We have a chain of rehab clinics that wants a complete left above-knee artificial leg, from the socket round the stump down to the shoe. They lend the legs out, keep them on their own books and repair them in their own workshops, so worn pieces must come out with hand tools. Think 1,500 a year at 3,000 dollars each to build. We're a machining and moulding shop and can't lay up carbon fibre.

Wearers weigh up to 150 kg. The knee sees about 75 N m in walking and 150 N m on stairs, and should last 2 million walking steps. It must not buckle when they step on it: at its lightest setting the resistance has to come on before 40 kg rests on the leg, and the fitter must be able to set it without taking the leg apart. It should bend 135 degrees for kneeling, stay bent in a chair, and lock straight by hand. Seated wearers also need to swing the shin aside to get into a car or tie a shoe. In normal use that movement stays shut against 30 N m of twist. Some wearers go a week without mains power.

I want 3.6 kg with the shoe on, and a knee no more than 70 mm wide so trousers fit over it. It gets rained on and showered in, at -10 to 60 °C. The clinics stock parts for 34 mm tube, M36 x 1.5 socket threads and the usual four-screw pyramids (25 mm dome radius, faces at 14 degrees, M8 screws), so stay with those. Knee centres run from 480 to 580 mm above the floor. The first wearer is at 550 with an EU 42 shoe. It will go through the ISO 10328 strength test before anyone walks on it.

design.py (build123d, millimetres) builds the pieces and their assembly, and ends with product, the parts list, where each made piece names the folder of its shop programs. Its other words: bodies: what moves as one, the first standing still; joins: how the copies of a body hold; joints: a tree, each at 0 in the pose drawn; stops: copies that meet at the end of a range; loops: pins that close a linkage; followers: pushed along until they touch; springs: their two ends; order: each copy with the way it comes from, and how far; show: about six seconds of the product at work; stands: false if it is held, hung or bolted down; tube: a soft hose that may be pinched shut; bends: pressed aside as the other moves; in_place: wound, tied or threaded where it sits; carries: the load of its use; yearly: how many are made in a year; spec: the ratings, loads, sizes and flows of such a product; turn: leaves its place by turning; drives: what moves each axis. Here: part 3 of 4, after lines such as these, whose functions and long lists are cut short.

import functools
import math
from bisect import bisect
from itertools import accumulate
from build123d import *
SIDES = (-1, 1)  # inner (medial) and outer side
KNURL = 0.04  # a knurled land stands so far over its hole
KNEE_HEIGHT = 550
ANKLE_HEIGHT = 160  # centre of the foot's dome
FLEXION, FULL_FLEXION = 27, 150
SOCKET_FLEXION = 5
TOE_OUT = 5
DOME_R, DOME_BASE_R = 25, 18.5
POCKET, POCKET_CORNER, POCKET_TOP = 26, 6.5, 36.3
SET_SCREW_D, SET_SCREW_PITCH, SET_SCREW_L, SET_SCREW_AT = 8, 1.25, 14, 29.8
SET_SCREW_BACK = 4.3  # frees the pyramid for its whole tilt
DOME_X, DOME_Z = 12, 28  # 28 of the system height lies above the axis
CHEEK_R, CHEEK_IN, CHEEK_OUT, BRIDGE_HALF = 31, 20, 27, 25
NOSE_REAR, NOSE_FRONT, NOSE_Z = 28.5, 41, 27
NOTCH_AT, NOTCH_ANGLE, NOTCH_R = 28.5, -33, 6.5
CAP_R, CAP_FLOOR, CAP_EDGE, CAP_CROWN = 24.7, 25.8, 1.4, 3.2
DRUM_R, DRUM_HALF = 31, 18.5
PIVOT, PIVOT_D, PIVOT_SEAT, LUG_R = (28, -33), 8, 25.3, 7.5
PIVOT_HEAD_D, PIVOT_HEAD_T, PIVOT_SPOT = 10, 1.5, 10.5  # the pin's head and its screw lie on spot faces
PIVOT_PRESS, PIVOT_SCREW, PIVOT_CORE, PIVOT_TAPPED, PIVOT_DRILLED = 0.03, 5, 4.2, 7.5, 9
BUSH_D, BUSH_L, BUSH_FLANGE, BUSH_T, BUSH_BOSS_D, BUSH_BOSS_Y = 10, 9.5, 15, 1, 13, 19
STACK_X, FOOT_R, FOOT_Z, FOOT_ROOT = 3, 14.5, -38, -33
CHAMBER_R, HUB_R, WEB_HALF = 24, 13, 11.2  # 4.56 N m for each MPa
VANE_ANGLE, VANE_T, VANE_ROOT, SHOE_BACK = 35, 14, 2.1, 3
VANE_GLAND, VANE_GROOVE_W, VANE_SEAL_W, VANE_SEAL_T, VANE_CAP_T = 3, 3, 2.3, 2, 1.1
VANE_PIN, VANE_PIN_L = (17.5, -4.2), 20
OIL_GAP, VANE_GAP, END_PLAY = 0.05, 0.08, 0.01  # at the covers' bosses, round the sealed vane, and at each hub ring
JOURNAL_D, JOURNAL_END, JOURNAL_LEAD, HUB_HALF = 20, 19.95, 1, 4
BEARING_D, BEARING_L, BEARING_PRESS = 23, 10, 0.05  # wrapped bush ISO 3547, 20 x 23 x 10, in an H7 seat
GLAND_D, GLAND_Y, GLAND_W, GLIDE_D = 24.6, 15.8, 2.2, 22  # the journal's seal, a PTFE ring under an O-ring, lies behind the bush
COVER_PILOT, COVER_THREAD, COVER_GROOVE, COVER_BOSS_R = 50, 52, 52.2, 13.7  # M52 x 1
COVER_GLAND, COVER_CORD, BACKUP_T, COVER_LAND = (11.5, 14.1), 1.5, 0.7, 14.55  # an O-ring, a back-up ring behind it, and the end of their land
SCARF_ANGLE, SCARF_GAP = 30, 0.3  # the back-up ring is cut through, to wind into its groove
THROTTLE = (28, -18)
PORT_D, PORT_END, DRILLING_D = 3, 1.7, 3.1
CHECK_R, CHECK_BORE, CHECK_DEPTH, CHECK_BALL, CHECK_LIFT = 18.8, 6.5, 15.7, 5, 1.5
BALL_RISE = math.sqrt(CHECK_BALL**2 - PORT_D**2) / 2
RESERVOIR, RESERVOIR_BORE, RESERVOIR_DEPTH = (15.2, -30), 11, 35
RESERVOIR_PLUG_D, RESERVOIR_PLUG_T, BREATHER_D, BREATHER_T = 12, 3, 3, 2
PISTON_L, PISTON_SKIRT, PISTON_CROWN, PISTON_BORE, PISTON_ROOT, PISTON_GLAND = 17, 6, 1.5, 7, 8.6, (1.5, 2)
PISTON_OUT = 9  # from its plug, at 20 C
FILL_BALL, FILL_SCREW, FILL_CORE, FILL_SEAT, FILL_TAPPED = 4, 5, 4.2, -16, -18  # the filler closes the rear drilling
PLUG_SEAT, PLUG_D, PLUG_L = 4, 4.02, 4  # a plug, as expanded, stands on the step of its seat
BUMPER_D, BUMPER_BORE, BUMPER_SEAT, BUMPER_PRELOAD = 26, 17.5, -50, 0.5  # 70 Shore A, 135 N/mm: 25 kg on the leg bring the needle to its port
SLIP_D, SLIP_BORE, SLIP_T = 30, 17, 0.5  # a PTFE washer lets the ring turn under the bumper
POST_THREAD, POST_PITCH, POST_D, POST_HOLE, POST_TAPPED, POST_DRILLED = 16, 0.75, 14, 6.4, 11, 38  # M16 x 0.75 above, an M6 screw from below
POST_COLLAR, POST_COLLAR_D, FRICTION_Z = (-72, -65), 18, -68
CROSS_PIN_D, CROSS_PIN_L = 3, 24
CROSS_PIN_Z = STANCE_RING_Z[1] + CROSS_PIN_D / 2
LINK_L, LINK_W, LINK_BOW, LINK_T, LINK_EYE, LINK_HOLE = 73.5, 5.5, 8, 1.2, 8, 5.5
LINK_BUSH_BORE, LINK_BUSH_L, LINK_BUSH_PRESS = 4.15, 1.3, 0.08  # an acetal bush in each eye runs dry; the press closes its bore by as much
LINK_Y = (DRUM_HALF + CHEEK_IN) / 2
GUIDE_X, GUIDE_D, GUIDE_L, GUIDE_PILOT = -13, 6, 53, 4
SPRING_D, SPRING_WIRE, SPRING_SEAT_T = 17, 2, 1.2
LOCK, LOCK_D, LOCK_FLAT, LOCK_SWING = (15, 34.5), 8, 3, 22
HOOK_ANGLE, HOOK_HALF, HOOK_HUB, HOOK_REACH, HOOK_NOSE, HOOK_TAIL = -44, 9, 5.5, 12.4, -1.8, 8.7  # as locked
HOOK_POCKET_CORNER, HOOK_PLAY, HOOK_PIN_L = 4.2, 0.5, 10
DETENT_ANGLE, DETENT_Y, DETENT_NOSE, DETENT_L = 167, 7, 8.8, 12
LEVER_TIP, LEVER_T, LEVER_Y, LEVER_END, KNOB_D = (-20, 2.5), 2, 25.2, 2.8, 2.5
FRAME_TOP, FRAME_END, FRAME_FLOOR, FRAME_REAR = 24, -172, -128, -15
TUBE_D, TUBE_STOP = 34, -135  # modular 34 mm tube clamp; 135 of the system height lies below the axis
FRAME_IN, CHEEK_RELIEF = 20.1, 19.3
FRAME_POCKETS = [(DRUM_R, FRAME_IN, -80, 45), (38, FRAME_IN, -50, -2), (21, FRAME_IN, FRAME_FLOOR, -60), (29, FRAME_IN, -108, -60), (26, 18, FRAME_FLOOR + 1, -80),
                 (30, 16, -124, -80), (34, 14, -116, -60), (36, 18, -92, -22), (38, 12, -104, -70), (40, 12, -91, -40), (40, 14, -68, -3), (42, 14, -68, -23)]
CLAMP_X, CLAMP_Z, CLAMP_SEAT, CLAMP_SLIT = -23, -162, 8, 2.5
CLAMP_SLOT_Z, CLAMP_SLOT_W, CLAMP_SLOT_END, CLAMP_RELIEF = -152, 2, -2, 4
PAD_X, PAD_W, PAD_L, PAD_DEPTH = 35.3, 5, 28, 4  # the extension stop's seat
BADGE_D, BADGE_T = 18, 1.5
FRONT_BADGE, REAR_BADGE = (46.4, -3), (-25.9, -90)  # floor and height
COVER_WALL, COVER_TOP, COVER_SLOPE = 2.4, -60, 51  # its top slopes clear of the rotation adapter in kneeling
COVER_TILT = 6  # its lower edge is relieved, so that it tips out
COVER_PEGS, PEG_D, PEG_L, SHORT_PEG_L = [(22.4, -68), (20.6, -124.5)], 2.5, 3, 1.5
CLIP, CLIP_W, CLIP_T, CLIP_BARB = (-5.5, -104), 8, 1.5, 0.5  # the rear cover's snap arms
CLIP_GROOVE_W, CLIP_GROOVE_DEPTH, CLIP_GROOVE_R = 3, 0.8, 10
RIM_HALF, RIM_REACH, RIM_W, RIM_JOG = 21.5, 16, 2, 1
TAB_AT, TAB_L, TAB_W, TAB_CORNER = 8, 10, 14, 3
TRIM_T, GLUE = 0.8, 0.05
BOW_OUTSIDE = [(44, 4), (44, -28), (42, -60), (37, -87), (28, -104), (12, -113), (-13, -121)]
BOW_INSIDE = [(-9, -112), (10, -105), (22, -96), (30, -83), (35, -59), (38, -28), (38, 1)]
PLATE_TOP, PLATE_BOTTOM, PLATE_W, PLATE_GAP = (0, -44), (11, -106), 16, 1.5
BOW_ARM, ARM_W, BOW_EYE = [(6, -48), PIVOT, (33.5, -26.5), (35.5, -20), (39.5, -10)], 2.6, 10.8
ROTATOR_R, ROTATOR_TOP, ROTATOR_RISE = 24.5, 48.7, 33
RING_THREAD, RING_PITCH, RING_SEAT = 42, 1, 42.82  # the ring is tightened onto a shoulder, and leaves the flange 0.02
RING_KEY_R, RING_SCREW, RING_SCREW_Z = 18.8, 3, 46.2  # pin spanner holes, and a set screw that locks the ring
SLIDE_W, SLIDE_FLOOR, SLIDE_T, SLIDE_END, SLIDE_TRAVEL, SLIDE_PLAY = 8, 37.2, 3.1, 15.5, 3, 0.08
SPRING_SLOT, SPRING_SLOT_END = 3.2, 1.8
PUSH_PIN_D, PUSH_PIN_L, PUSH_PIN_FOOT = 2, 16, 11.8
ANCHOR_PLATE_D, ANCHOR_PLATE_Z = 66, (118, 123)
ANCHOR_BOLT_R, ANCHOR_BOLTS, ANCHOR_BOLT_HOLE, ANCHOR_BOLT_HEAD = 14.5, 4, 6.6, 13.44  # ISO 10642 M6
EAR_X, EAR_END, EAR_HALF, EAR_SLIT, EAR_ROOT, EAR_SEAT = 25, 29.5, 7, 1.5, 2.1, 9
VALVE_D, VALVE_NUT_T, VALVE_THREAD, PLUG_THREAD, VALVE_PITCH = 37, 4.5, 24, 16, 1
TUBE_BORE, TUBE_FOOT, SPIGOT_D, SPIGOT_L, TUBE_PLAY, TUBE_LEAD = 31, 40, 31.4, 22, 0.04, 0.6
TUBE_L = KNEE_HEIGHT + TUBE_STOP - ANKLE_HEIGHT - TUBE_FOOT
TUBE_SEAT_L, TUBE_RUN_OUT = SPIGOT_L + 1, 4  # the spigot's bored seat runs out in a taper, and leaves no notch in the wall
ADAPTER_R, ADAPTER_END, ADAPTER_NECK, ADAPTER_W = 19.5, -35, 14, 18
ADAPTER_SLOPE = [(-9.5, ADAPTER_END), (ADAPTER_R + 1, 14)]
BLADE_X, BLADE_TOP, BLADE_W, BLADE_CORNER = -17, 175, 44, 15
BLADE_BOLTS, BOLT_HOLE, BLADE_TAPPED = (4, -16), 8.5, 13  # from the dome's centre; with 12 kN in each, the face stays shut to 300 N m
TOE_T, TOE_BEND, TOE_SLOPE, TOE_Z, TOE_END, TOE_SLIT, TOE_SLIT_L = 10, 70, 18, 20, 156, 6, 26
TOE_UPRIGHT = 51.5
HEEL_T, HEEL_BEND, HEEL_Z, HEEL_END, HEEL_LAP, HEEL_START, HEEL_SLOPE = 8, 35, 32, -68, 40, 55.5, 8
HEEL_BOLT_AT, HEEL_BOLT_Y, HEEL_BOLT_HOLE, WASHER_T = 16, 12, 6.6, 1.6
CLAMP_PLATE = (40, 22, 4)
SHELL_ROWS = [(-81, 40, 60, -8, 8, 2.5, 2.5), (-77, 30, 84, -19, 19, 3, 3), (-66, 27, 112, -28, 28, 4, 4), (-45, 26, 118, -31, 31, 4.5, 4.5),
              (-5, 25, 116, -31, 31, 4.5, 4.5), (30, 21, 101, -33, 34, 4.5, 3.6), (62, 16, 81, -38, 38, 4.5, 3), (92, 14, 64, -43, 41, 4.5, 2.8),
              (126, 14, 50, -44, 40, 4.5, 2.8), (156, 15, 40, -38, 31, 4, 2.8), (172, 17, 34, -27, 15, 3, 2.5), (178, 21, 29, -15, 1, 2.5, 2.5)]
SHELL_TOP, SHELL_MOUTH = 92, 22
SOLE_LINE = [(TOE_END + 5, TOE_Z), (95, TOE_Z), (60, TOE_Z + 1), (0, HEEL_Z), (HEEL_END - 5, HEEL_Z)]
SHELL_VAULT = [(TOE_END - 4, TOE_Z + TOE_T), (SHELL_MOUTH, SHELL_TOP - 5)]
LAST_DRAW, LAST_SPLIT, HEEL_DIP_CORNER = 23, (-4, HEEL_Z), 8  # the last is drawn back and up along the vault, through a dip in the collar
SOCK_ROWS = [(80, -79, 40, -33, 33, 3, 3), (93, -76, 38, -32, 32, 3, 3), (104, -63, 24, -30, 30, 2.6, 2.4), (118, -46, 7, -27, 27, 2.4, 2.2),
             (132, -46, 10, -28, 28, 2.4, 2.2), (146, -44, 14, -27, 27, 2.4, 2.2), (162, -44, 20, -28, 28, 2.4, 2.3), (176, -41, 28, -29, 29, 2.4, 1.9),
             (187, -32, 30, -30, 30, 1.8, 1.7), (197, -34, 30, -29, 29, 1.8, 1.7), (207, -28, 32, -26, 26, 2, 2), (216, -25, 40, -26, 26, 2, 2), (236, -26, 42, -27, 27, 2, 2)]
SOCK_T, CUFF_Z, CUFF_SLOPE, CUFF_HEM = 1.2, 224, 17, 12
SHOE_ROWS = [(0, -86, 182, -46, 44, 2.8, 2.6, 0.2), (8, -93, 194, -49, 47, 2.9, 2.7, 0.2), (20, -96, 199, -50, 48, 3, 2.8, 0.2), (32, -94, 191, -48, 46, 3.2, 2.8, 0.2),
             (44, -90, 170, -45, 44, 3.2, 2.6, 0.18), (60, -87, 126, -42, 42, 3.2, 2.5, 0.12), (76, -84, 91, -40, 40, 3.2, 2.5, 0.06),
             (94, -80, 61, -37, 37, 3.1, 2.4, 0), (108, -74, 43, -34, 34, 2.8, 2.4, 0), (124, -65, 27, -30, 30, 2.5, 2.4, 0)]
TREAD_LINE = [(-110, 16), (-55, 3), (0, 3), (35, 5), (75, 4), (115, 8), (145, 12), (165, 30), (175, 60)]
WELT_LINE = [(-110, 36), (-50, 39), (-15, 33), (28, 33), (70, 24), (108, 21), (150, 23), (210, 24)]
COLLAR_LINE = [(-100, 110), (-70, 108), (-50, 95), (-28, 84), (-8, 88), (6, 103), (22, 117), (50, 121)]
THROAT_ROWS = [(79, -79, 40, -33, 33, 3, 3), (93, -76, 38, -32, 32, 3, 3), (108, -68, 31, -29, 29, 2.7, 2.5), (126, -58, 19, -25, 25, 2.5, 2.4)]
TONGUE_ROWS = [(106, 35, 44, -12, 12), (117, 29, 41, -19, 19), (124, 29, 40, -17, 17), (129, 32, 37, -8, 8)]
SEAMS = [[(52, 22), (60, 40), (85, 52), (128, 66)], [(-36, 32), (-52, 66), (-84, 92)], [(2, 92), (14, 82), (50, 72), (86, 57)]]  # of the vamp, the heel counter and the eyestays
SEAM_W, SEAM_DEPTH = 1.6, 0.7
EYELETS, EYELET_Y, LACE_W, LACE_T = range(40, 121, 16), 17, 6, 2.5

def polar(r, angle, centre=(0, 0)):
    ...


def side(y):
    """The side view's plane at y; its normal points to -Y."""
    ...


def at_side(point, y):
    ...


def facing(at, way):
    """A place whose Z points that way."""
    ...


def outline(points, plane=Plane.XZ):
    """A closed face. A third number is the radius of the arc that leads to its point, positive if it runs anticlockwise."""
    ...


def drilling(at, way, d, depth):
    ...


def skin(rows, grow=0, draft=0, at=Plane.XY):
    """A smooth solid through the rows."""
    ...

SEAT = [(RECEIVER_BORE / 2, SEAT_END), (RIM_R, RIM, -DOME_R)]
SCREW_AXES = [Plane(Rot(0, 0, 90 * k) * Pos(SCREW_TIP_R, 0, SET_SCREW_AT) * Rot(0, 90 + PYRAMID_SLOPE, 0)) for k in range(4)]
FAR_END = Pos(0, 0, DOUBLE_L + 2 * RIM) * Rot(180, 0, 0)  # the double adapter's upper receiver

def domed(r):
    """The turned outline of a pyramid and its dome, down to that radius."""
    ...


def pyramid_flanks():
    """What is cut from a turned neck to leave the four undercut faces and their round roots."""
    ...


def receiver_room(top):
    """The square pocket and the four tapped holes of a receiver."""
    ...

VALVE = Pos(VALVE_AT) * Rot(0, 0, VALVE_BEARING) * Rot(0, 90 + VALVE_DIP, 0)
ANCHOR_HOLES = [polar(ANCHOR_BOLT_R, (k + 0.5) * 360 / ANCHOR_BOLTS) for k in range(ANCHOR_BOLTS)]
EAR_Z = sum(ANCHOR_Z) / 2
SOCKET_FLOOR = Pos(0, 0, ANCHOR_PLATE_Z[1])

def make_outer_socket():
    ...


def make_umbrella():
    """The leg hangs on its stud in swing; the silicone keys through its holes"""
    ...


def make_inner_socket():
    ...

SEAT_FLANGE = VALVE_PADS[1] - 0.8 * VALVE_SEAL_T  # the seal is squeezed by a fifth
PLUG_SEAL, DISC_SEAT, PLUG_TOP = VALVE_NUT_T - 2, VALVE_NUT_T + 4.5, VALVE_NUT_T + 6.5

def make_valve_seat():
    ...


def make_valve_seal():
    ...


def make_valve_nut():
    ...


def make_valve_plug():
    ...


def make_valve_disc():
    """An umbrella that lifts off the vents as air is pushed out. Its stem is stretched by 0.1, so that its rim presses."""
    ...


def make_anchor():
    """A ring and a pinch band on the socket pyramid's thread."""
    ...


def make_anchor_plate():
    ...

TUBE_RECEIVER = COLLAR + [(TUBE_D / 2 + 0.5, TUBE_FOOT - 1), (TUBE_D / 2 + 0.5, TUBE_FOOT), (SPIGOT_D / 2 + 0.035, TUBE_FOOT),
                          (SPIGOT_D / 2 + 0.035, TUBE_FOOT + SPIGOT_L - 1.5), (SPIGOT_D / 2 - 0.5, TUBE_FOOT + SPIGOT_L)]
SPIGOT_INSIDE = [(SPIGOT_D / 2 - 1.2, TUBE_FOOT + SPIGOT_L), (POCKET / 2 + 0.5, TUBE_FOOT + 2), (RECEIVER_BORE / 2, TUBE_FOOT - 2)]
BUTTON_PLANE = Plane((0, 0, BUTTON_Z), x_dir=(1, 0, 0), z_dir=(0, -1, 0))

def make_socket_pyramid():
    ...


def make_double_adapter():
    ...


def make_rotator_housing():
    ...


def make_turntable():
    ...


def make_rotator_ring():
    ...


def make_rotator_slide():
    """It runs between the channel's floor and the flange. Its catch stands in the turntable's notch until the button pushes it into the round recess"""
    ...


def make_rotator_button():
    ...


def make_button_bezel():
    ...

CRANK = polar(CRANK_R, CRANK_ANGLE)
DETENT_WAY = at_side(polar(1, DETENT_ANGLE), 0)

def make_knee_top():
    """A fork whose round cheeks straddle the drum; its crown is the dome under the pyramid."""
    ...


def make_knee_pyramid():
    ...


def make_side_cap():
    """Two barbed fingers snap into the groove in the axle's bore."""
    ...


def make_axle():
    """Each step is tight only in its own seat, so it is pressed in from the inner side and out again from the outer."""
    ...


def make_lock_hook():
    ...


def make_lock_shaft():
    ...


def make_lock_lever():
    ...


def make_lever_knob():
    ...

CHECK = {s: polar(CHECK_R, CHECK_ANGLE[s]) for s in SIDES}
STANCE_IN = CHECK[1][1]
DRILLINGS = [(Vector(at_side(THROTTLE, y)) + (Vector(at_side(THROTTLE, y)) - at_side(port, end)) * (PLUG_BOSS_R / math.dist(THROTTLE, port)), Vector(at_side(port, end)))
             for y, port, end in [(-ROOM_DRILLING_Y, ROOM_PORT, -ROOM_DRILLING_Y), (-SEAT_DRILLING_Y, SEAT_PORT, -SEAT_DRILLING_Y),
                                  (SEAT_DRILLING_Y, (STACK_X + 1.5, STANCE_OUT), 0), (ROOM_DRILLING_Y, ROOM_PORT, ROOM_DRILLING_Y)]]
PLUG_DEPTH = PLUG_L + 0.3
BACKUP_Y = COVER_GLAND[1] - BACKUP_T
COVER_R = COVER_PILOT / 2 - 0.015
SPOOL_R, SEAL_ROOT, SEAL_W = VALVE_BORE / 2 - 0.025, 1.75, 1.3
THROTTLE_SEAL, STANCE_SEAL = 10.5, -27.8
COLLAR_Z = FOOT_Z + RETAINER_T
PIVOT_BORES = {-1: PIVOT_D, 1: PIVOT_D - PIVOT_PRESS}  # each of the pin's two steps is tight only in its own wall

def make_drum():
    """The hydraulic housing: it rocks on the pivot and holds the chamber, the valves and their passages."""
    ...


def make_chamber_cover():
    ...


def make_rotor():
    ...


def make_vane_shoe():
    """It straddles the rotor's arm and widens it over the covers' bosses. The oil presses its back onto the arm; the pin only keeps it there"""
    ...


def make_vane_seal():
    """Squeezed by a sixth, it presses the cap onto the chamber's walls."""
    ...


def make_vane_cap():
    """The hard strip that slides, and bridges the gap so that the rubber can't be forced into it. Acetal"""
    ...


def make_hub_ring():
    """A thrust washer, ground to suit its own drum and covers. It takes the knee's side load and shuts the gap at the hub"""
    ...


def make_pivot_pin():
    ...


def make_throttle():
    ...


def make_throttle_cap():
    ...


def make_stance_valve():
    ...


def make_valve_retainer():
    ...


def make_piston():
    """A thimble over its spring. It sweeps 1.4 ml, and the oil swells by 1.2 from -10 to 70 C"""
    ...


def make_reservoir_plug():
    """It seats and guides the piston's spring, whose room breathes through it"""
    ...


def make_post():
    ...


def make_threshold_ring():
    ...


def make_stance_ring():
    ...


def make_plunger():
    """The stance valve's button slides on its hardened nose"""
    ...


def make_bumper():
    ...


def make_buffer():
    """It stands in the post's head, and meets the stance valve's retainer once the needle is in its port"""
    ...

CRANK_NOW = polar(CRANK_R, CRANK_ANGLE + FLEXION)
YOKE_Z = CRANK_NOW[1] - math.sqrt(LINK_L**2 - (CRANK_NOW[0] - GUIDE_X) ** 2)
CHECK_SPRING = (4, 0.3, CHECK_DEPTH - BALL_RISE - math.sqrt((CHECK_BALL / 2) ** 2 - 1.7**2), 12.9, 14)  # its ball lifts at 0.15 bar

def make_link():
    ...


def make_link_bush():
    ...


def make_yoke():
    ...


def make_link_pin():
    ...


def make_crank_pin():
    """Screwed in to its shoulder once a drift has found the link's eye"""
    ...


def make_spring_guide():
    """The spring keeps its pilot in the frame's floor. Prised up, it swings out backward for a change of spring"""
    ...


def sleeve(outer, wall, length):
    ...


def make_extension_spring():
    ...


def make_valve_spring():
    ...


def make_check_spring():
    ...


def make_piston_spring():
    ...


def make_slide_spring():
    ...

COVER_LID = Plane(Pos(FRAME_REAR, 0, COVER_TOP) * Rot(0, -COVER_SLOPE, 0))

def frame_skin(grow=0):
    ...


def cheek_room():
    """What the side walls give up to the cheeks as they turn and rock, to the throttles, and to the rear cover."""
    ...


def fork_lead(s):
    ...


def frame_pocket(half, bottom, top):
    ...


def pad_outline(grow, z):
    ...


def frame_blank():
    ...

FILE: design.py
def make_frame():
    """Forged with draft to both sides, then hollowed from behind; the clamp's slit and slot are sawn."""
    with BuildPart() as frame:
        add(frame_blank())
        for floor, *size in FRAME_POCKETS:
            extrude(Pos(floor, 0, 0) * frame_pocket(*size), -80, mode=Mode.SUBTRACT)
        for s in SIDES:
            extrude(side(s * CHEEK_RELIEF) * cheek_room(), 20, dir=(0, s, 0), mode=Mode.SUBTRACT)
            add(fork_lead(s), mode=Mode.SUBTRACT)
        with Locations((FRAME_REAR, 0, FRAME_FLOOR)):
            Box(30, 80, 100, align=(Align.MAX, Align.CENTER, Align.MIN), mode=Mode.SUBTRACT)
        extrude(pad_outline(0, FRAME_TOP), -PAD_DEPTH, mode=Mode.SUBTRACT)
        with BuildSketch(Plane.YZ.offset(CLIP[0])), Locations((0, CLIP[1])):
            RectangleRounded(2 * (FRAME_IN + CLIP_GROOVE_DEPTH), CLIP_W + 2 * CLIP_GROOVE_R, CLIP_GROOVE_R)
        extrude(amount=CLIP_GROOVE_W, mode=Mode.SUBTRACT)
        with Locations(facing((0, 0, FRAME_END), (0, 0, -1))):
            CounterSinkHole(TUBE_D / 2, TUBE_D / 2 + TUBE_LEAD, TUBE_STOP - FRAME_END, 90)
        with Locations((CLAMP_SLOT_END, 0, CLAMP_SLOT_Z)):
            Box(40, 80, CLAMP_SLOT_W, align=(Align.MAX, Align.CENTER, Align.CENTER), mode=Mode.SUBTRACT)
            Box(40, CLAMP_SLIT, 30, align=(Align.MAX, Align.CENTER, Align.MAX), mode=Mode.SUBTRACT)
        holes = [*[drilling(at_side(PIVOT, s * y), (0, s, 0), d, 30) for s in SIDES for d, y in ((PIVOT_BORES[s], 0), (PIVOT_SPOT, PIVOT_SEAT))],
                 drilling(at_side(FRONT_BADGE, 0), (1, 0, 0), BADGE_D + 0.4, 5), drilling((CLAMP_SLOT_END, -30, CLAMP_SLOT_Z), (0, 1, 0), CLAMP_RELIEF, 60),
                 drilling((STACK_X, 0, TUBE_STOP), (0, 0, 1), POST_HOLE, 8), drilling((GUIDE_X, 0, TUBE_STOP), (0, 0, 1), GUIDE_D, 8),
                 drilling((CLAMP_X, 0, CLAMP_Z), (0, -1, 0), 6, 30), drilling((CLAMP_X, 0, CLAMP_Z), (0, 1, 0), 6.6, 30), drilling((CLAMP_X, CLAMP_SEAT, CLAMP_Z), (0, 1, 0), 11, 30),
                 *[drilling((FRAME_REAR, s * y, z), (1, 0, 0), PEG_D, PEG_L + 1) for y, z in COVER_PEGS for s in SIDES]]
        for hole in holes:
            add(hole, mode=Mode.SUBTRACT)
    return frame.part


def cover_zone(front, drop):
    """The side view of the rear cover, with its sloping top lowered by drop."""
    lid = lambda x: (x, COVER_TOP - drop / math.cos(math.radians(COVER_SLOPE)) + (x - FRAME_REAR) * math.tan(math.radians(COVER_SLOPE)))
    hem = lambda x: (x, FRAME_FLOOR + 0.2 - 2 * drop - (x - FRAME_REAR) * math.tan(math.radians(COVER_TILT)))
    return outline([hem(-40), hem(front), lid(front), lid(-40)])


def cover_room():
    """The hollow of the rear cover, less the bosses that carry its pegs and snap arms."""
    with BuildPart() as room:
        add(frame_skin(-COVER_WALL))
        extrude(cover_zone(FRAME_REAR + 1, COVER_WALL), 40, both=True, mode=Mode.INTERSECT)
        with Locations([facing((FRAME_REAR + 2, s * y, z), (-1, 0, 0)) for y, z in COVER_PEGS for s in SIDES]):
            Cone(1.9, 2.2, 16, align=(Align.CENTER, Align.CENTER, Align.MIN), mode=Mode.SUBTRACT)
        with BuildSketch(Plane.YZ.offset(FRAME_REAR + 2)), Locations([(s * (FRAME_IN - CLIP_T + 2.9), CLIP[1]) for s in SIDES]):
            Rectangle(6, CLIP_W)
        extrude(amount=-16, taper=-1, mode=Mode.SUBTRACT)
    return room.part


def cover_body():
    with BuildPart() as cover:
        add(frame_skin())
        extrude(cover_zone(FRAME_REAR, 0), 40, both=True, mode=Mode.INTERSECT)
        with BuildSketch(COVER_LID.offset(-0.5)), Locations((-TAB_AT, 0)):  # finger tab
            RectangleRounded(TAB_L, TAB_W, TAB_CORNER)
        extrude(amount=1.3, taper=30)
        split(bisect_by=Plane.YZ.offset(FRAME_REAR), keep=Keep.BOTTOM)
        add(drilling(at_side(REAR_BADGE, 0), (-1, 0, 0), BADGE_D + 0.4, 5), mode=Mode.SUBTRACT)
    return cover.part


def cover_pegs():
    """The lower pair is short and steeply tapered: the cover tips about it as it is pulled off."""
    with BuildPart() as pegs:
        for (y, z), length, taper in zip(COVER_PEGS, (PEG_L, SHORT_PEG_L), (2, 12)):
            with BuildSketch(Plane.YZ.offset(FRAME_REAR)), Locations([(s * y, z) for s in SIDES]):
                Circle((PEG_D - 0.25) / 2)
            extrude(amount=length, taper=taper)
    return pegs.part


def cover_clips():
    """Their ramps draw the cover onto the frame, and let go at a pull on the finger tab."""
    x, y, barb = CLIP[0], FRAME_IN - 0.1, FRAME_IN + CLIP_BARB
    with BuildPart() as clips:
        extrude(outline([(FRAME_REAR, y - CLIP_T), (x + 2.7, y - CLIP_T + 0.3), (x + 2.7, y - 0.3), (x + 1, barb), (x + CLIP_BARB, barb), (x - 0.1, y), (FRAME_REAR, y)],
                        Plane.XY.offset(CLIP[1])), CLIP_W / 2, both=True)
        mirror(about=Plane.XZ)
    return clips.part


def make_rear_cover():
    with BuildPart() as cover:
        add(cover_body())
        add(cover_room(), mode=Mode.SUBTRACT)
        add([cover_pegs(), cover_clips()])
    return cover.part


def make_cover_rim():
    with BuildPart() as rim:
        with BuildSketch():
            with BuildLine() as line:
                FilletPolyline((-1.5, -RIM_HALF), (-RIM_REACH, 3 - RIM_HALF), (-RIM_REACH, RIM_HALF - 3), (-1.5, RIM_HALF), radius=10)
            SlotArc(line.wire(), RIM_W)
            with Locations((RIM_JOG - RIM_REACH, 0)):  # it steps in under the finger tab
                RectangleRounded(RIM_W, TAB_W, 0.5)
                with Locations((-RIM_W, 0)):
                    RectangleRounded(RIM_W, TAB_W - 2 * RIM_W, 0.5, mode=Mode.SUBTRACT)
        extrude(amount=TRIM_T)
    return rim.part


def make_badge():
    with BuildPart() as badge:
        with BuildSketch():
            Circle(BADGE_D / 2)
        extrude(amount=BADGE_T)
    return badge.part


def make_extension_stop():
    """Polyurethane of 64 Shore D; a barb round its foot holds it in the frame's slot."""
    with BuildPart() as stop:
        extrude(pad_outline(0.2, FRAME_TOP - 1.5), 2.5 - PAD_DEPTH, taper=20)
        extrude(pad_outline(0.04, FRAME_TOP), -1.5)
        extrude(pad_outline(1.2, FRAME_TOP), NOSE_Z - FRAME_TOP, taper=5)
    return stop.part


def bow_outline():
    """The bow, the name plate that ends just above it, and the thin arm that joins them, with an eye round the end of the pivot pin."""
    with BuildSketch() as band:
        with BuildLine():
            Spline(BOW_OUTSIDE[::-1])
            Line(BOW_OUTSIDE[0], BOW_INSIDE[-1])
            Spline(BOW_INSIDE[::-1])
            Line(BOW_INSIDE[0], BOW_OUTSIDE[-1])
        make_face()
    with BuildSketch() as bow:
        lean = math.degrees(math.atan2(PLATE_BOTTOM[0] - PLATE_TOP[0], PLATE_TOP[1] - PLATE_BOTTOM[1]))
        with Locations(Pos(PLATE_TOP) * Rot(0, 0, lean)):
            Circle(PLATE_W / 2)
            Rectangle(PLATE_W, math.dist(PLATE_TOP, PLATE_BOTTOM) + 2, align=(Align.CENTER, Align.MAX))
        add(Pos(0, PLATE_GAP) * band.sketch, mode=Mode.SUBTRACT)
        add(band.sketch)
        for a, b in zip(BOW_ARM, BOW_ARM[1:]):
            SlotCenterPoint(((a[0] + b[0]) / 2, (a[1] + b[1]) / 2), b, ARM_W)
        with Locations(PIVOT):
            Circle(BOW_EYE / 2 + 1.4)
            Circle(BOW_EYE / 2, mode=Mode.SUBTRACT)
    return bow.sketch


@functools.cache
def make_inner_bow():
    with BuildPart() as bow:
        extrude(side(-8) * bow_outline(), 30, dir=(0, -1, 0))
        add(frame_skin(GLUE + TRIM_T), mode=Mode.INTERSECT)
        add(frame_skin(GLUE), mode=Mode.SUBTRACT)
    return bow.part


def make_outer_bow():
    with BuildPart() as bow:
        add(make_inner_bow())
        mirror(about=Plane.XZ, mode=Mode.REPLACE)
    return bow.part


# ---- Tube
TUBE_SEAT = [(SPIGOT_D / 2, 0), (SPIGOT_D / 2, TUBE_SEAT_L), (TUBE_BORE / 2, TUBE_SEAT_L + TUBE_RUN_OUT)]


def make_tube():
    with BuildPart() as tube:
        add(sleeve(TUBE_D - TUBE_PLAY, (TUBE_D - TUBE_PLAY - TUBE_BORE) / 2, TUBE_L))
        chamfer(tube.edges().group_by(Axis.Z)[-1].sort_by(SortBy.RADIUS)[-1], 0.4)
        revolve(outline(TUBE_SEAT + [(0, TUBE_SEAT_L + TUBE_RUN_OUT), (0, 0)]), mode=Mode.SUBTRACT)
    return tube.part


def make_tube_receiver():
    with BuildPart() as receiver:
        revolve(outline(SEAT + TUBE_RECEIVER + SPIGOT_INSIDE))
        add(receiver_room(POCKET_TOP), mode=Mode.SUBTRACT)
    return receiver.part


# ---- Foot. Its two blades are carbon laminate, which the shop cannot lay up, so they are bought as a foot spring set
FOOT_ADAPTER = domed(DOME_BASE_R) + [(ADAPTER_R, ADAPTER_NECK), (ADAPTER_R, ADAPTER_END), (0, ADAPTER_END)]
ANKLE_BEND = (BLADE_X + TOE_BEND, BLADE_TOP - TOE_UPRIGHT)  # centres of the blades' bends
INSTEP = polar(TOE_BEND + TOE_T, 270 - TOE_SLOPE, ANKLE_BEND)
INSTEP_L = (INSTEP[1] - TOE_Z - (TOE_BEND + TOE_T) * (1 - math.cos(math.radians(TOE_SLOPE)))) / math.sin(math.radians(TOE_SLOPE))
BALL_BEND = polar(INSTEP_L, -TOE_SLOPE, ANKLE_BEND)
HEEL_TIP = polar(HEEL_START, -TOE_SLOPE, INSTEP)
ARCH_BEND = polar(HEEL_BEND + HEEL_T, 270 - TOE_SLOPE, polar(-HEEL_LAP, -TOE_SLOPE, HEEL_TIP))
ARCH_L = (ARCH_BEND[1] + (2 * HEEL_BEND + HEEL_T) * math.cos(math.radians(HEEL_SLOPE)) - HEEL_Z - HEEL_BEND - HEEL_T) / math.sin(math.radians(HEEL_SLOPE))
HEEL_CENTRE = polar(2 * HEEL_BEND + HEEL_T, 90 + HEEL_SLOPE, polar(-ARCH_L, HEEL_SLOPE, ARCH_BEND))
SOLE_WAY = at_side(polar(1, 270 - TOE_SLOPE), 0)
HEEL_BOLTS = [Vector(at_side(polar(-HEEL_BOLT_AT, -TOE_SLOPE, HEEL_TIP), s * HEEL_BOLT_Y)) for s in SIDES]  # between the blades


def adapter_sides():
    """What is milled from under the dome, to leave a web round the bolts."""
    with BuildSketch(Plane.YZ) as sides, Locations([(s * (ADAPTER_W / 2 + 15), ADAPTER_NECK - 26) for s in SIDES]):
        RectangleRounded(30, 50, 7.2)
    return sides.sketch


def make_foot_adapter():
    with BuildPart() as adapter:
        revolve(outline(FOOT_ADAPTER))
        add(pyramid_flanks(), mode=Mode.SUBTRACT)
        split(bisect_by=Plane.YZ.offset(BLADE_X))
        extrude(outline([*ADAPTER_SLOPE, (ADAPTER_SLOPE[1][0], ADAPTER_END)]), ADAPTER_R, both=True, mode=Mode.SUBTRACT)
        extrude(adapter_sides(), ADAPTER_R, both=True, mode=Mode.SUBTRACT)
        add([drilling((BLADE_X, 0, z), (1, 0, 0), 6.8, 2 * ADAPTER_R) for z in BLADE_BOLTS], mode=Mode.SUBTRACT)
        add([drilling((BLADE_X, 0, z), (1, 0, 0), 8, BLADE_TAPPED) for z in BLADE_BOLTS], mode=Mode.SUBTRACT)
    return adapter.part


def foot_plan(grow):
    with BuildSketch() as plan, Locations(((TOE_END + HEEL_END) / 2, 0)):
        RectangleRounded(TOE_END - HEEL_END + 2 * grow, BLADE_W + 2 * grow, BLADE_CORNER + grow)
    return plan.sketch


def make_toe_blade():
    inner, outer, down = TOE_BEND, TOE_BEND + TOE_T, 270 - TOE_SLOPE
    with BuildPart() as blade:
        extrude(outline([(BLADE_X - TOE_T, BLADE_TOP), polar(outer, 180, ANKLE_BEND), (*INSTEP, outer), polar(outer, down, BALL_BEND), (*polar(outer, 270, BALL_BEND), outer),
                         (TOE_END, TOE_Z), (TOE_END, TOE_Z + TOE_T), polar(inner, 270, BALL_BEND), (*polar(inner, down, BALL_BEND), -inner), polar(inner, down, ANKLE_BEND),
                         (*polar(inner, 180, ANKLE_BEND), -inner), (BLADE_X, BLADE_TOP)]), BLADE_W, both=True)
        extrude(foot_plan(0), BLADE_TOP, mode=Mode.INTERSECT)
        with BuildSketch(), Locations((TOE_END, 0)):  # the slit lets the forefoot roll sideways
            SlotOverall(2 * TOE_SLIT_L, TOE_SLIT)
        extrude(amount=BLADE_TOP, mode=Mode.SUBTRACT)
        add([drilling((BLADE_X, 0, ANKLE_HEIGHT + z), (-1, 0, 0), BOLT_HOLE, TOE_T) for z in BLADE_BOLTS], mode=Mode.SUBTRACT)
        add([drilling(at, -Vector(SOLE_WAY), HEEL_BOLT_HOLE, TOE_T) for at in HEEL_BOLTS], mode=Mode.SUBTRACT)
    return blade.part


def make_heel_blade():
    inner, outer = HEEL_BEND, HEEL_BEND + HEEL_T
    with BuildPart() as blade:
        extrude(outline([HEEL_TIP, polar(outer, 90 - TOE_SLOPE, ARCH_BEND), (*polar(outer, 90 + HEEL_SLOPE, ARCH_BEND), outer), polar(inner, 270 + HEEL_SLOPE, HEEL_CENTRE),
                         (*polar(inner, 270, HEEL_CENTRE), -inner), (HEEL_END, HEEL_Z + HEEL_T), (HEEL_END, HEEL_Z), polar(outer, 270, HEEL_CENTRE),
                         (*polar(outer, 270 + HEEL_SLOPE, HEEL_CENTRE), outer), polar(inner, 90 + HEEL_SLOPE, ARCH_BEND), (*polar(inner, 90 - TOE_SLOPE, ARCH_BEND), -inner),
                         polar(HEEL_T, 270 - TOE_SLOPE, HEEL_TIP)]), BLADE_W, both=True)
        extrude(foot_plan(0), BLADE_TOP, mode=Mode.INTERSECT)
        add([drilling(at, SOLE_WAY, HEEL_BOLT_HOLE, HEEL_T) for at in HEEL_BOLTS], mode=Mode.SUBTRACT)
    return blade.part


def make_heel_wedge():
    """A cushion between the blades that stiffens the heel as it sinks"""
    crest = polar(HEEL_BEND + HEEL_T, 90 + HEEL_SLOPE, ARCH_BEND)
    under = TOE_BEND + TOE_T - 0.3
    with BuildPart() as wedge:
        extrude(outline([polar(-40, HEEL_SLOPE, crest), polar(-12, HEEL_SLOPE, crest), polar(under, 240, ANKLE_BEND), (*polar(under, 221, ANKLE_BEND), -under)]),
                BLADE_W / 2 - 2, both=True)
        fillet(wedge.edges().filter_by(Axis.Y), 2)
    return wedge.part


def make_clamp_plate():
    length, width, thick = CLAMP_PLATE
    with BuildPart() as plate:
        with BuildSketch():
            RectangleRounded(length, width, 6)
            with GridLocations(BLADE_BOLTS[0] - BLADE_BOLTS[1], 0, 2, 1):
                Circle(BOLT_HOLE / 2, mode=Mode.SUBTRACT)
        extrude(amount=thick)
    return plate.part


ALONG_FOOT = Plane((0, 0, 0), x_dir=(0, 0, 1), z_dir=(1, 0, 0))
LAST_WAY = Plane(at_side(LAST_SPLIT, 0), x_dir=at_side(polar(1, 90 - LAST_DRAW), 0), z_dir=at_side(polar(1, 180 - LAST_DRAW), 0))


@functools.cache
def foot_form(grow=0):
    return skin([(x, z0, z1, -y1, -y0, *full) for x, z0, z1, y0, y1, *full in SHELL_ROWS], grow, at=ALONG_FOOT)


def shell_last():
    """The room for the blades; the lip at the heel keeps them in."""
    with BuildPart() as room:
        extrude(outline([*SOLE_LINE[::-1], (TOE_END + 5, TOE_Z + TOE_T), *SHELL_VAULT, (SHELL_MOUTH, SHELL_TOP),
                         (HEEL_END + 5, SHELL_TOP), (HEEL_END + 5, HEEL_Z + HEEL_T + 2), (HEEL_END - 5, HEEL_Z + HEEL_T - 2)]), BLADE_W, both=True)
        extrude(foot_plan(0.3), SHELL_TOP, mode=Mode.INTERSECT)
        with BuildSketch(LAST_WAY):
            RectangleRounded(SHELL_TOP - HEEL_Z, BLADE_W + 0.6, HEEL_DIP_CORNER, align=(Align.MIN, Align.CENTER))
        extrude(amount=SHELL_TOP + 10)
        split(bisect_by=Plane.XY.offset(SHELL_TOP), keep=Keep.BOTTOM)
    return room.part


def make_foot_shell():
    with BuildPart() as shell:
        add(foot_form())
        split(bisect_by=Plane.XY.offset(SHELL_TOP), keep=Keep.BOTTOM)
        add(shell_last(), mode=Mode.SUBTRACT)
    return shell.part


# ---- Sock and shoe
CUFF = Plane(Pos(0, 0, CUFF_Z) * Rot(0, CUFF_SLOPE, 0))


def sock_form(grow, low):
    """The leg from that height upward, with the step of its cuff."""
    with BuildPart() as form:
        add(skin(SOCK_ROWS, grow + SOCK_T))
        split(bisect_by=CUFF.offset(-CUFF_HEM - grow))
        add(skin(SOCK_ROWS, grow))
        split(bisect_by=Plane.XY.offset(low))
    return form.part


def make_sock():
    """It ends just inside the shoe, stretched over the shell's top"""
    with BuildPart() as foot:
        add(foot_form(-0.2))
        split(bisect_by=Plane.XY.offset(SHELL_TOP + 0.2), keep=Keep.BOTTOM)
    with BuildPart() as sock:
        add(sock_form(0, SHELL_TOP - 6))
        split(bisect_by=CUFF, keep=Keep.BOTTOM)
        add(sock_form(-SOCK_T, SHELL_TOP - 1), mode=Mode.SUBTRACT)
        add(foot.part, mode=Mode.SUBTRACT)
    return sock.part


def under(line):
    """All that lies below a line of the shoe's side view."""
    with BuildPart() as zone:
        with BuildSketch(Plane.XZ):
            with BuildLine():
                Spline(line)
                Polyline(line[-1], (220, line[-1][1]), (220, -10), (line[0][0], -10), line[0])
            make_face()
        extrude(amount=80, both=True)
    return zone.part


@functools.cache
def whole_shoe():
    with BuildPart() as shoe:
        add(skin(SHOE_ROWS))
        add(under(COLLAR_LINE), mode=Mode.INTERSECT)
        add(foot_form(), mode=Mode.SUBTRACT)
        add(skin(THROAT_ROWS), mode=Mode.SUBTRACT)
    return shoe.part


def shoe_seams():
    with BuildPart() as seams:
        with BuildSketch(Plane.XZ):
            for line in SEAMS:
                SlotArc(Edge.make_spline([Vector(at) for at in line]), SEAM_W)
        extrude(amount=60, both=True)
        add(skin(SHOE_ROWS, -SEAM_DEPTH), mode=Mode.SUBTRACT)
    return seams.part


def make_shoe_upper():
    with BuildPart() as upper:
        add(whole_shoe())
        add(under(WELT_LINE), mode=Mode.SUBTRACT)
        add(under(TREAD_LINE), mode=Mode.SUBTRACT)
        add(shoe_seams(), mode=Mode.SUBTRACT)
        add(skin(TONGUE_ROWS))
    return upper.part


def make_shoe_midsole():
    with BuildPart() as midsole:
        add(whole_shoe())
        add(under(WELT_LINE), mode=Mode.INTERSECT)
        add(under(TREAD_LINE), mode=Mode.SUBTRACT)
    return midsole.part


def make_shoe_outsole():
    with BuildPart() as outsole:
        add(whole_shoe())
        add(under(TREAD_LINE), mode=Mode.INTERSECT)
    return outsole.part


def make_shoe_lace():
    with BuildPart() as lace:
        with BuildSketch(Plane.XY.offset(45)):
            for a, b in zip(EYELETS, EYELETS[1:]):
                for s in SIDES:
                    SlotCenterPoint(((a + b) / 2, 0), (b, s * EYELET_Y), LACE_W)
        extrude(amount=78)
        add(skin(SHOE_ROWS, LACE_T), mode=Mode.INTERSECT)
        add(skin(SHOE_ROWS), mode=Mode.SUBTRACT)
    return lace.part


# ---- Standard parts
def screw(d, length, key, head=()):
    """A socket screw that bears at z = 0; head is its outline from there upward."""
    top, tip = head[-1][1] if head else 0, min(0.12 * d, 0.6)
    with BuildPart() as part:
        revolve(outline([(0, -length), (d / 2 - tip, -length), (d / 2, tip - length), (d / 2, 0), *head, (0, top)]))
        with BuildSketch(Plane.XY.offset(top)):
            RegularPolygon(key / 2, 6, major_radius=False)
        extrude(amount=-0.6 * (top or d), mode=Mode.SUBTRACT)
    return part.part


def cap_screw(d, length, key, head):
    return screw(d, length, key, [(head / 2, 0), (head / 2, 0.9 * d), (head / 2 - 0.1 * d, d)])


def button_screw(d, length, key, head):
    return screw(d, length, key, [(head / 2, 0), (head / 2, 0.08 * d), (0.62 * key, 0.55 * d, 0.6 * head)])


def countersunk_screw(d, length, key, head):
    with BuildPart() as part:
        add(screw(d, length, key))
        revolve(outline([(d / 2, (d - head) / 2), (head / 2, 0), (d / 2, 0)]))
    return part.part


def make_lock_nut():
    with BuildPart() as nut:
        with BuildSketch():
            RegularPolygon(5, 6, major_radius=False)
        extrude(amount=7)
        revolve(outline([(3, 0), (5, 0), (5.8, 0.6), (5.8, 4.6), (5, 5.2), (4.7, 5.2), (4, 7), (3, 7)]), mode=Mode.INTERSECT)
    return nut.part


def dowel(d, length):
    with BuildPart() as pin:
        Cylinder(d / 2, length, align=(Align.CENTER, Align.CENTER, Align.MIN))
        chamfer(pin.edges().filter_by(GeomType.CIRCLE), 0.08 * d)
    return pin.part


def spring_pin(length):
    """ISO 8752, as it sits in its hole."""
    with BuildPart() as pin:
        add(dowel(CROSS_PIN_D, length))
        Hole(CROSS_PIN_D / 2 - 0.6)
        Box(CROSS_PIN_D, 0.36, length, align=(Align.MIN, Align.CENTER, Align.MIN), mode=Mode.SUBTRACT)
    return pin.part


def grooved_pin(d, length, grooved):
    """ISO 8740, or ISO 8742 with its middle third grooved; the ridges beside the three grooves are left off"""
    with BuildPart() as pin:
        add(dowel(d, length))
        with Locations((0, 0, length / 2)), PolarLocations(d / 2, 3):
            Box(0.25, 0.25, grooved, rotation=(0, 0, 45), mode=Mode.SUBTRACT)
    return pin.part


def o_ring(bore, cord):
    with BuildPart() as ring:
        Torus((bore + cord) / 2, cord / 2)
    return ring.part


def ball(d):
    with BuildPart() as part:
        Sphere(d / 2)
    return part.part


def make_journal_bush():
    return sleeve(BEARING_D + BEARING_PRESS, (BEARING_D - JOURNAL_D) / 2, BEARING_L)


def make_glide_ring():
    return sleeve(GLIDE_D, (GLIDE_D - JOURNAL_D) / 2, GLAND_W - 0.1)


def make_backup_ring():
    with BuildPart() as ring:
        add(sleeve(COVER_GROOVE, COVER_GROOVE / 2 - COVER_R, BACKUP_T))
        with Locations((COVER_R, 0, BACKUP_T / 2)):
            Box(4 * COVER_CORD, 4 * COVER_CORD, SCARF_GAP, rotation=(SCARF_ANGLE, 0, 0), mode=Mode.SUBTRACT)
    return ring.part


def make_pivot_bush():
    with BuildPart() as bush:
        revolve(outline([(PIVOT_D / 2 + 0.02, BUSH_T - BUSH_L), (BUSH_D / 2 - 0.2, BUSH_T - BUSH_L), (BUSH_D / 2, BUSH_T + 0.6 - BUSH_L), (BUSH_D / 2, 0), (BUSH_FLANGE / 2, 0),
                         (BUSH_FLANGE / 2, BUSH_T), (PIVOT_D / 2 + 0.02, BUSH_T)]))
    return bush.part


def make_slip_washer():
    return sleeve(SLIP_D, (SLIP_D - SLIP_BORE) / 2, SLIP_T)


def make_detent_body():
    with BuildPart() as body:
        revolve(outline([(0, -DETENT_L), (1.7, -DETENT_L), (2, 0.3 - DETENT_L), (2, -0.3), (1.7, 0), (1.23, 0), (1.23, -0.15), (1.3, -0.15), (1.3, -5.5), (0, -5.5)]))
        with Locations((0, 0, -DETENT_L)):
            Box(8, 0.6, 1.4, mode=Mode.SUBTRACT)
    return body.part


# ---- Places
FOOT = Rot(0, 0, TOE_OUT)
ANKLE = FOOT * Pos(0, 0, ANKLE_HEIGHT)
KNEE = Pos(0, 0, KNEE_HEIGHT)
STACK = KNEE * Pos(STACK_X, 0, 0)
GUIDE = KNEE * Pos(GUIDE_X, 0, 0)
THIGH = KNEE * Rot(0, -FLEXION, 0)
KNEE_DOME = THIGH * Pos(DOME_X, 0, DOME_Z)
SOCKET = KNEE_DOME * Rot(0, SOCKET_FLEXION, 0)
ROTATOR_DOME = SOCKET * Pos(0, 0, ROTATOR_RISE)
SOCKET_DOME = ROTATOR_DOME * FAR_END
VANE = THIGH * side(0).location * Rot(0, 0, VANE_ANGLE)
HOOK = THIGH * side(0).location * Pos(LOCK) * Rot(0, 0, HOOK_ANGLE + LOCK_SWING)
LINK_LEAN = math.degrees(math.atan2(YOKE_Z - CRANK_NOW[1], GUIDE_X - CRANK_NOW[0]))
LINKS = [KNEE * side(s * LINK_Y + LINK_T / 2).location * Pos(CRANK_NOW) * Rot(0, 0, LINK_LEAN) for s in SIDES]
FILLER = KNEE * facing((FILL_SEAT - math.sqrt(FILL_BALL**2 - DRILLING_D**2) / 2, 0, STANCE_IN), (-1, 0, 0))  # the centre of its ball
# Pyramid joints from the floor up: name, the pyramid's copy and place, the receiver's place and body, the body nearer the shin, the other body, the tilt as set
PYRAMID_JOINTS = [("ankle", "Foot adapter-1", ANKLE, ANKLE, "tube", "tube", "foot", 0),
                  ("knee pyramid", "Knee pyramid-1", KNEE_DOME, SOCKET, "rotator", "knee top", "rotator", SOCKET_FLEXION),
                  ("lower pyramid", "Turntable-1", ROTATOR_DOME, ROTATOR_DOME, "double adapter", "turntable", "double adapter", 0),
                  ("upper pyramid", "Socket pyramid-1", SOCKET_DOME, SOCKET_DOME, "double adapter", "double adapter", "socket pyramid", 0)]


def outward(point, y, s):
    """A place in the knee's side view, y from the middle on side s, with Z pointing out."""
    return facing(at_side(point, s * y), (0, s, 0))


def set_screws(pyramid, receiver):
    """The four set screws of a receiver, run in until their tips bear on the pyramid: the place of each, and the turning that frees the pyramid."""
    screws = []
    for axis in SCREW_AXES:
        face, hole = Plane(pyramid * axis.location), Plane(receiver * axis.location)
        rim = (SET_SCREW_D / 2 - 0.6) * face.z_dir.cross(hole.z_dir).length
        out = (rim - face.z_dir.dot(hole.origin - face.origin)) / face.z_dir.dot(hole.z_dir)
        screws.append((hole.location * Pos(0, 0, SET_SCREW_L + out), round(360 * (SET_SCREW_BACK - out) / SET_SCREW_PITCH)))
    return screws


SET_SCREWS, BACKED_OFF = zip(*[screw for joint in PYRAMID_JOINTS for screw in set_screws(*joint[2:4])])
DETENTS = [THIGH * facing(at_side(polar(DETENT_NOSE, DETENT_ANGLE, LOCK), s * DETENT_Y), -Vector(DETENT_WAY)) for s in SIDES]
CLAMP_SCREW = KNEE * outward((CLAMP_X, CLAMP_Z), CLAMP_SEAT, 1)
ANCHOR_SCREW = SOCKET * outward((EAR_X, EAR_Z), EAR_HALF, 1)
SLIDE_SEAT = SOCKET * facing((0, SPRING_SLOT_END, SLIDE_FLOOR + SPRING_SLOT / 2), (0, 1, 0))
HEEL_JOINTS = [FOOT * facing(at, SOLE_WAY) for at in HEEL_BOLTS]
CHECK_SEATS = [KNEE * outward(CHECK[s], WEB_HALF - CHECK_DEPTH + BALL_RISE, s) for s in SIDES]
RESERVOIR_MOUTH = KNEE * outward(RESERVOIR, -DRUM_HALF, 1)
PISTON_SEAT = RESERVOIR_MOUTH * Pos(0, 0, RESERVOIR_PLUG_T)

if __name__ == "__main__":
    set_screw, small_seal = screw(SET_SCREW_D, SET_SCREW_L, 4), o_ring(2 * SEAL_ROOT, 1)
    assembly = Compound(children=[
        FOOT * make_shoe_outsole(),  # Shoe outsole-1
        FOOT * make_shoe_midsole(),  # Shoe midsole-1
        FOOT * make_shoe_upper(),  # Shoe upper-1
        FOOT * make_shoe_lace(),  # Shoe lace-1
        FOOT * make_sock(),  # Sock-1
        FOOT * make_foot_shell(),  # Foot shell-1
        FOOT * make_toe_blade(),  # Toe blade-1
        FOOT * make_heel_blade(),  # Heel blade-1
        FOOT * make_heel_wedge(),  # Heel wedge-1
        *[place * Pos(0, 0, HEEL_T + WASHER_T) * button_screw(6, 30, 4, 10.5) for place in HEEL_JOINTS],  # Heel bolt
        *[place * Pos(0, 0, z) * sleeve(12, 2.8, WASHER_T) for z in (HEEL_T, -TOE_T - WASHER_T) for place in HEEL_JOINTS],  # Heel washer
        *[place * Rot(180, 0, 0) * Pos(0, 0, TOE_T + WASHER_T) * make_lock_nut() for place in HEEL_JOINTS],  # Heel nut
        ANKLE * make_foot_adapter(),  # Foot adapter-1
        ANKLE * Pos(BLADE_X - TOE_T, 0, sum(BLADE_BOLTS) / 2) * Rot(0, -90, 0) * make_clamp_plate(),  # Clamp plate-1
        *[ANKLE * facing((BLADE_X - TOE_T - CLAMP_PLATE[2], 0, z), (-1, 0, 0)) * cap_screw(8, 25, 6, 13) for z in BLADE_BOLTS],  # Blade bolt
        ANKLE * make_tube_receiver(),  # Tube receiver-1
        ANKLE * Pos(0, 0, TUBE_FOOT) * make_tube(),  # Tube-1

        *[place * set_screw for place in SET_SCREWS],  # Set screw
        KNEE * make_frame(),  # Frame-1
        CLAMP_SCREW * button_screw(6, 20, 4, 10.5),  # Clamp screw-1
        KNEE * make_inner_bow(),  # Inner bow-1
        KNEE * make_outer_bow(),  # Outer bow-1
        KNEE * make_rear_cover(),  # Rear cover-1
        KNEE * COVER_LID.location * make_cover_rim(),  # Cover rim-1
        *[KNEE * facing(at_side(at, 0), (way, 0, 0)) * make_badge() for at, way in ((FRONT_BADGE, 1), (REAR_BADGE, -1))],  # Badge
        KNEE * make_extension_stop(),  # Extension stop-1
        STACK * make_post(),  # Post-1
        STACK * facing((0, 0, TUBE_STOP), (0, 0, -1)) * cap_screw(6, 16, 5, 10),  # Post screw-1
        STACK * Pos(0, 0, FRICTION_Z) * o_ring(16, 1.5),  # Friction ring-1
        STACK * make_stance_ring(),  # Stance ring-1
        STACK * make_plunger(),  # Plunger-1
        STACK * outward((0, CROSS_PIN_Z), -CROSS_PIN_L / 2, 1) * grooved_pin(CROSS_PIN_D, CROSS_PIN_L, CROSS_PIN_L / 3),  # Cross pin-1
        STACK * make_threshold_ring(),  # Threshold ring-1
        STACK * Pos(0, 0, BUMPER_SEAT - SLIP_T) * make_slip_washer(),  # Slip washer-1
        STACK * make_bumper(),  # Bumper-1
        STACK * make_buffer(),  # Buffer-1
        GUIDE * Pos(0, 0, FRAME_FLOOR) * make_spring_guide(),  # Spring guide-1
        GUIDE * Pos(0, 0, FRAME_FLOOR + SPRING_SEAT_T) * make_extension_spring(),  # Extension spring-1
        GUIDE * Pos(0, 0, YOKE_Z) * make_yoke(),  # Yoke-1
        *[GUIDE * outward((0, YOKE_Z), -CHEEK_IN, -s) * make_link_pin() for s in SIDES],  # Link pin
        *[THIGH * outward(CRANK, 0, s) * make_crank_pin() for s in SIDES],  # Crank pin
        *[place * make_link() for place in LINKS],  # Link
        *[place * Pos(x, 0, (LINK_T - LINK_BUSH_L) / 2) * make_link_bush() for place in LINKS for x in (0, LINK_L)],  # Link bush
        KNEE * outward(PIVOT, 0, -1) * make_pivot_pin(),  # Pivot pin-1
        KNEE * outward(PIVOT, PIVOT_SEAT, 1) * button_screw(PIVOT_SCREW, 6, 3, 9.5),  # Pivot screw-1
        *[KNEE * outward(PIVOT, BUSH_BOSS_Y, s) * make_pivot_bush() for s in SIDES],  # Pivot bush
        KNEE * make_drum(),  # Drum-1
        *[KNEE * facing(mouth, end - mouth) * Pos(0, 0, PLUG_DEPTH - PLUG_L) * dowel(PLUG_D, PLUG_L) for mouth, end in DRILLINGS],  # Sealing plug
        *[KNEE * outward((0, 0), 0, s) * make_chamber_cover() for s in SIDES],  # Chamber cover
        *[KNEE * outward((0, 0), (COVER_GLAND[0] + BACKUP_Y) / 2, s) * o_ring(COVER_PILOT - 0.5, COVER_CORD) for s in SIDES],  # Cover seal
        *[KNEE * outward((0, 0), BACKUP_Y, s) * make_backup_ring() for s in SIDES],  # Backup ring
        *[KNEE * outward((0, 0), GLAND_Y + GLAND_W / 2, s) * o_ring(GLIDE_D, 1.5) for s in SIDES],  # Shaft seal
        *[KNEE * outward((0, 0), GLAND_Y + 0.1, s) * make_glide_ring() for s in SIDES],  # Glide ring
        *[KNEE * outward((0, 0), GLAND_Y - BEARING_L, s) * make_journal_bush() for s in SIDES],  # Journal bush
        *[KNEE * outward((0, 0), HUB_HALF + END_PLAY, s) * make_hub_ring() for s in SIDES],  # Hub ring
        *[place * ball(CHECK_BALL) for place in CHECK_SEATS],  # Check ball
        *[KNEE * outward(CHECK[s], WEB_HALF - CHECK_SPRING[2], s) * make_check_spring() for s in SIDES],  # Check spring
        *[KNEE * outward(THROTTLE, 0, s) * make_throttle() for s in SIDES],  # Throttle
        *[KNEE * outward(THROTTLE, THROTTLE_SEAL + SEAL_W / 2, s) * small_seal for s in SIDES],  # Needle seal
        *[KNEE * outward(THROTTLE, DRUM_HALF, s) * make_throttle_cap() for s in SIDES],  # Throttle cap
        STACK * make_stance_valve(),  # Stance valve-1
        STACK * Pos(0, 0, STANCE_SEAL + SEAL_W / 2) * small_seal,  # Needle seal-3
        STACK * Pos(0, 0, COLLAR_Z + 1) * make_valve_spring(),  # Valve spring-1
        *[place * make_valve_retainer() for place in [STACK * Pos(0, 0, FOOT_Z), *(KNEE * outward(THROTTLE, -DRUM_HALF, -s) for s in SIDES)]],  # Valve retainer
        PISTON_SEAT * Pos(0, 0, PISTON_OUT) * make_piston(),  # Piston-1
        PISTON_SEAT * Pos(0, 0, PISTON_OUT + PISTON_GLAND[0] + PISTON_GLAND[1] / 2) * o_ring(8.5, 1.5),  # Piston seal-1
        PISTON_SEAT * make_piston_spring(),  # Piston spring-1
        RESERVOIR_MOUTH * make_reservoir_plug(),  # Reservoir plug-1
        RESERVOIR_MOUTH * dowel(BREATHER_D + 2 * KNURL, BREATHER_T),  # Breather-1
        FILLER * ball(FILL_BALL),  # Fill ball-1
        FILLER * Pos(0, 0, FILL_BALL / 2 + 5) * screw(FILL_SCREW, 5, 2.5),  # Fill screw-1
        VANE * make_rotor(),  # Rotor-1
        VANE * Pos(*VANE_PIN, -VANE_PIN_L / 2) * spring_pin(VANE_PIN_L),  # Vane pin-1
        VANE * make_vane_shoe(),  # Vane shoe-1
        VANE * Rot(90, 0, 0) * Pos(0, 0, -VANE_SEAL_T / 2) * make_vane_seal(),  # Vane seal-1
        VANE * Rot(90, 0, 0) * make_vane_cap(),  # Vane cap-1
        THIGH * side(0).location * make_axle(),  # Axle-1
        THIGH * make_knee_top(),  # Knee top-1
        KNEE_DOME * make_knee_pyramid(),  # Knee pyramid-1
        *[THIGH * side(s * CAP_FLOOR).location * Rot(0, 0, NOTCH_ANGLE) * Rot(90 + 90 * s, 0, -NOTCH_ANGLE) * make_side_cap() for s in SIDES],  # Side cap
        HOOK * make_lock_hook(),  # Lock hook-1
        HOOK * make_lock_shaft(),  # Lock shaft-1
        HOOK * facing((0, -HOOK_PIN_L / 2, 0), (0, 1, 0)) * spring_pin(HOOK_PIN_L),  # Hook pin-1
        *[THIGH * side(y).location * Pos(LOCK) * make_lock_lever() for y in (-LEVER_Y, LEVER_Y + LEVER_T)],  # Lock lever
        *[THIGH * outward(LOCK, LEVER_Y + LEVER_T, s) * button_screw(4, 6, 2.5, 7.6) for s in SIDES],  # Lever screw
        *[THIGH * Pos(at_side(LOCK, 0)) * outward(LEVER_TIP, LEVER_Y, s) * make_lever_knob() for s in SIDES],  # Lever knob
        *[place * make_detent_body() for place in DETENTS],  # Detent body
        *[place * Pos(0, 0, -0.45) * ball(2.5) for place in DETENTS],  # Detent ball
        SOCKET * make_rotator_housing(),  # Rotator housing-1
        SOCKET * make_rotator_slide(),  # Rotator slide-1
        SLIDE_SEAT * make_slide_spring(),  # Slide spring-1
        SOCKET * BUTTON_PLANE.offset(PUSH_PIN_FOOT).location * grooved_pin(PUSH_PIN_D, PUSH_PIN_L, PUSH_PIN_L),  # Push pin-1
        SOCKET * make_rotator_button(),  # Rotator button-1
        SOCKET * make_button_bezel(),  # Button bezel-1
        ROTATOR_DOME * make_turntable(),  # Turntable-1
        SOCKET * make_rotator_ring(),  # Rotator ring-1
        SOCKET * outward((0, RING_SCREW_Z), RING_THREAD / 2 + 3, 1) * screw(RING_SCREW, 3, 1.5),  # Ring screw-1
        ROTATOR_DOME * make_double_adapter(),  # Double adapter-1
        SOCKET_DOME * make_socket_pyramid(),  # Socket pyramid-1
        SOCKET * make_anchor(),  # Anchor-1
        ANCHOR_SCREW * cap_screw(5, 14, 4, 8.5),  # Anchor screw-1
        SOCKET * make_outer_socket(),  # Outer socket-1
        SOCKET * make_anchor_plate(),  # Anchor plate-1
        *[SOCKET * Pos(*at, ANCHOR_PLATE_Z[1]) * countersunk_screw(6, 12, 4, ANCHOR_BOLT_HEAD) for at in ANCHOR_HOLES],  # Anchor bolt
        SOCKET * make_inner_socket(),  # Inner socket-1
        SOCKET * SOCKET_FLOOR * make_umbrella(),  # Umbrella-1
        SOCKET * facing((0, 0, ANCHOR_PLATE_Z[0]), (0, 0, -1)) * make_lock_nut(),  # Umbrella nut-1
        SOCKET * VALVE * make_valve_seat(),  # Valve seat-1
        SOCKET * VALVE * Pos(0, 0, SEAT_FLANGE) * make_valve_seal(),  # Valve seal-1
        SOCKET * VALVE * make_valve_nut(),  # Valve nut-1
        SOCKET * VALVE * make_valve_plug(),  # Valve plug-1
        SOCKET * VALVE * Pos(0, 0, PLUG_SEAL + 0.9) * o_ring(PLUG_THREAD, 1.5),  # Plug seal-1
        SOCKET * VALVE * Pos(0, 0, DISC_SEAT) * make_valve_disc(),  # Valve disc-1
    ])


# ---- Product
def point(place, at=(0, 0, 0)):
    return list((place * Pos(at)).position)


def way(place, along=(0, 0, 1)):
    return list((place * Pos(along)).position - place.position)


def both(*names):
    return [f"{name}-{k}" for name in names for k in (1, 2)]


def one(*names):
    return [f"{name}-1" for name in names]


def thread(male, d, pitch, start, end):
    ends = [[0, 0, at] if isinstance(at, (int, float)) else list(at) for at in (start, end)]
    return {"male": male, "d": d, "pitch": pitch, "from": ends[0], "to": ends[1]}


def joint(name, kind, on, moves, place, **more):
    return {"name": name, "type": kind, "on": on, "moves": moves, "at": point(place), "axis": way(place), **more}


def put(copies, comes_from=None, travel=0):
    return {"put": [copies] if isinstance(copies, str) else copies, **({"from": list(comes_from), "travel": travel} if comes_from else {})}


def from_sides(name, travel):
    return [put(f"{name}-{k}", (0, s, 0), travel) for k, s in enumerate(SIDES, 1)]


def screws_of(k):
    return range(4 * k + 1, 4 * k + 5)


def tighten(k):
    return [put(f"Set screw-{n}", way(SET_SCREWS[n - 1]), 20) for n in screws_of(k)]
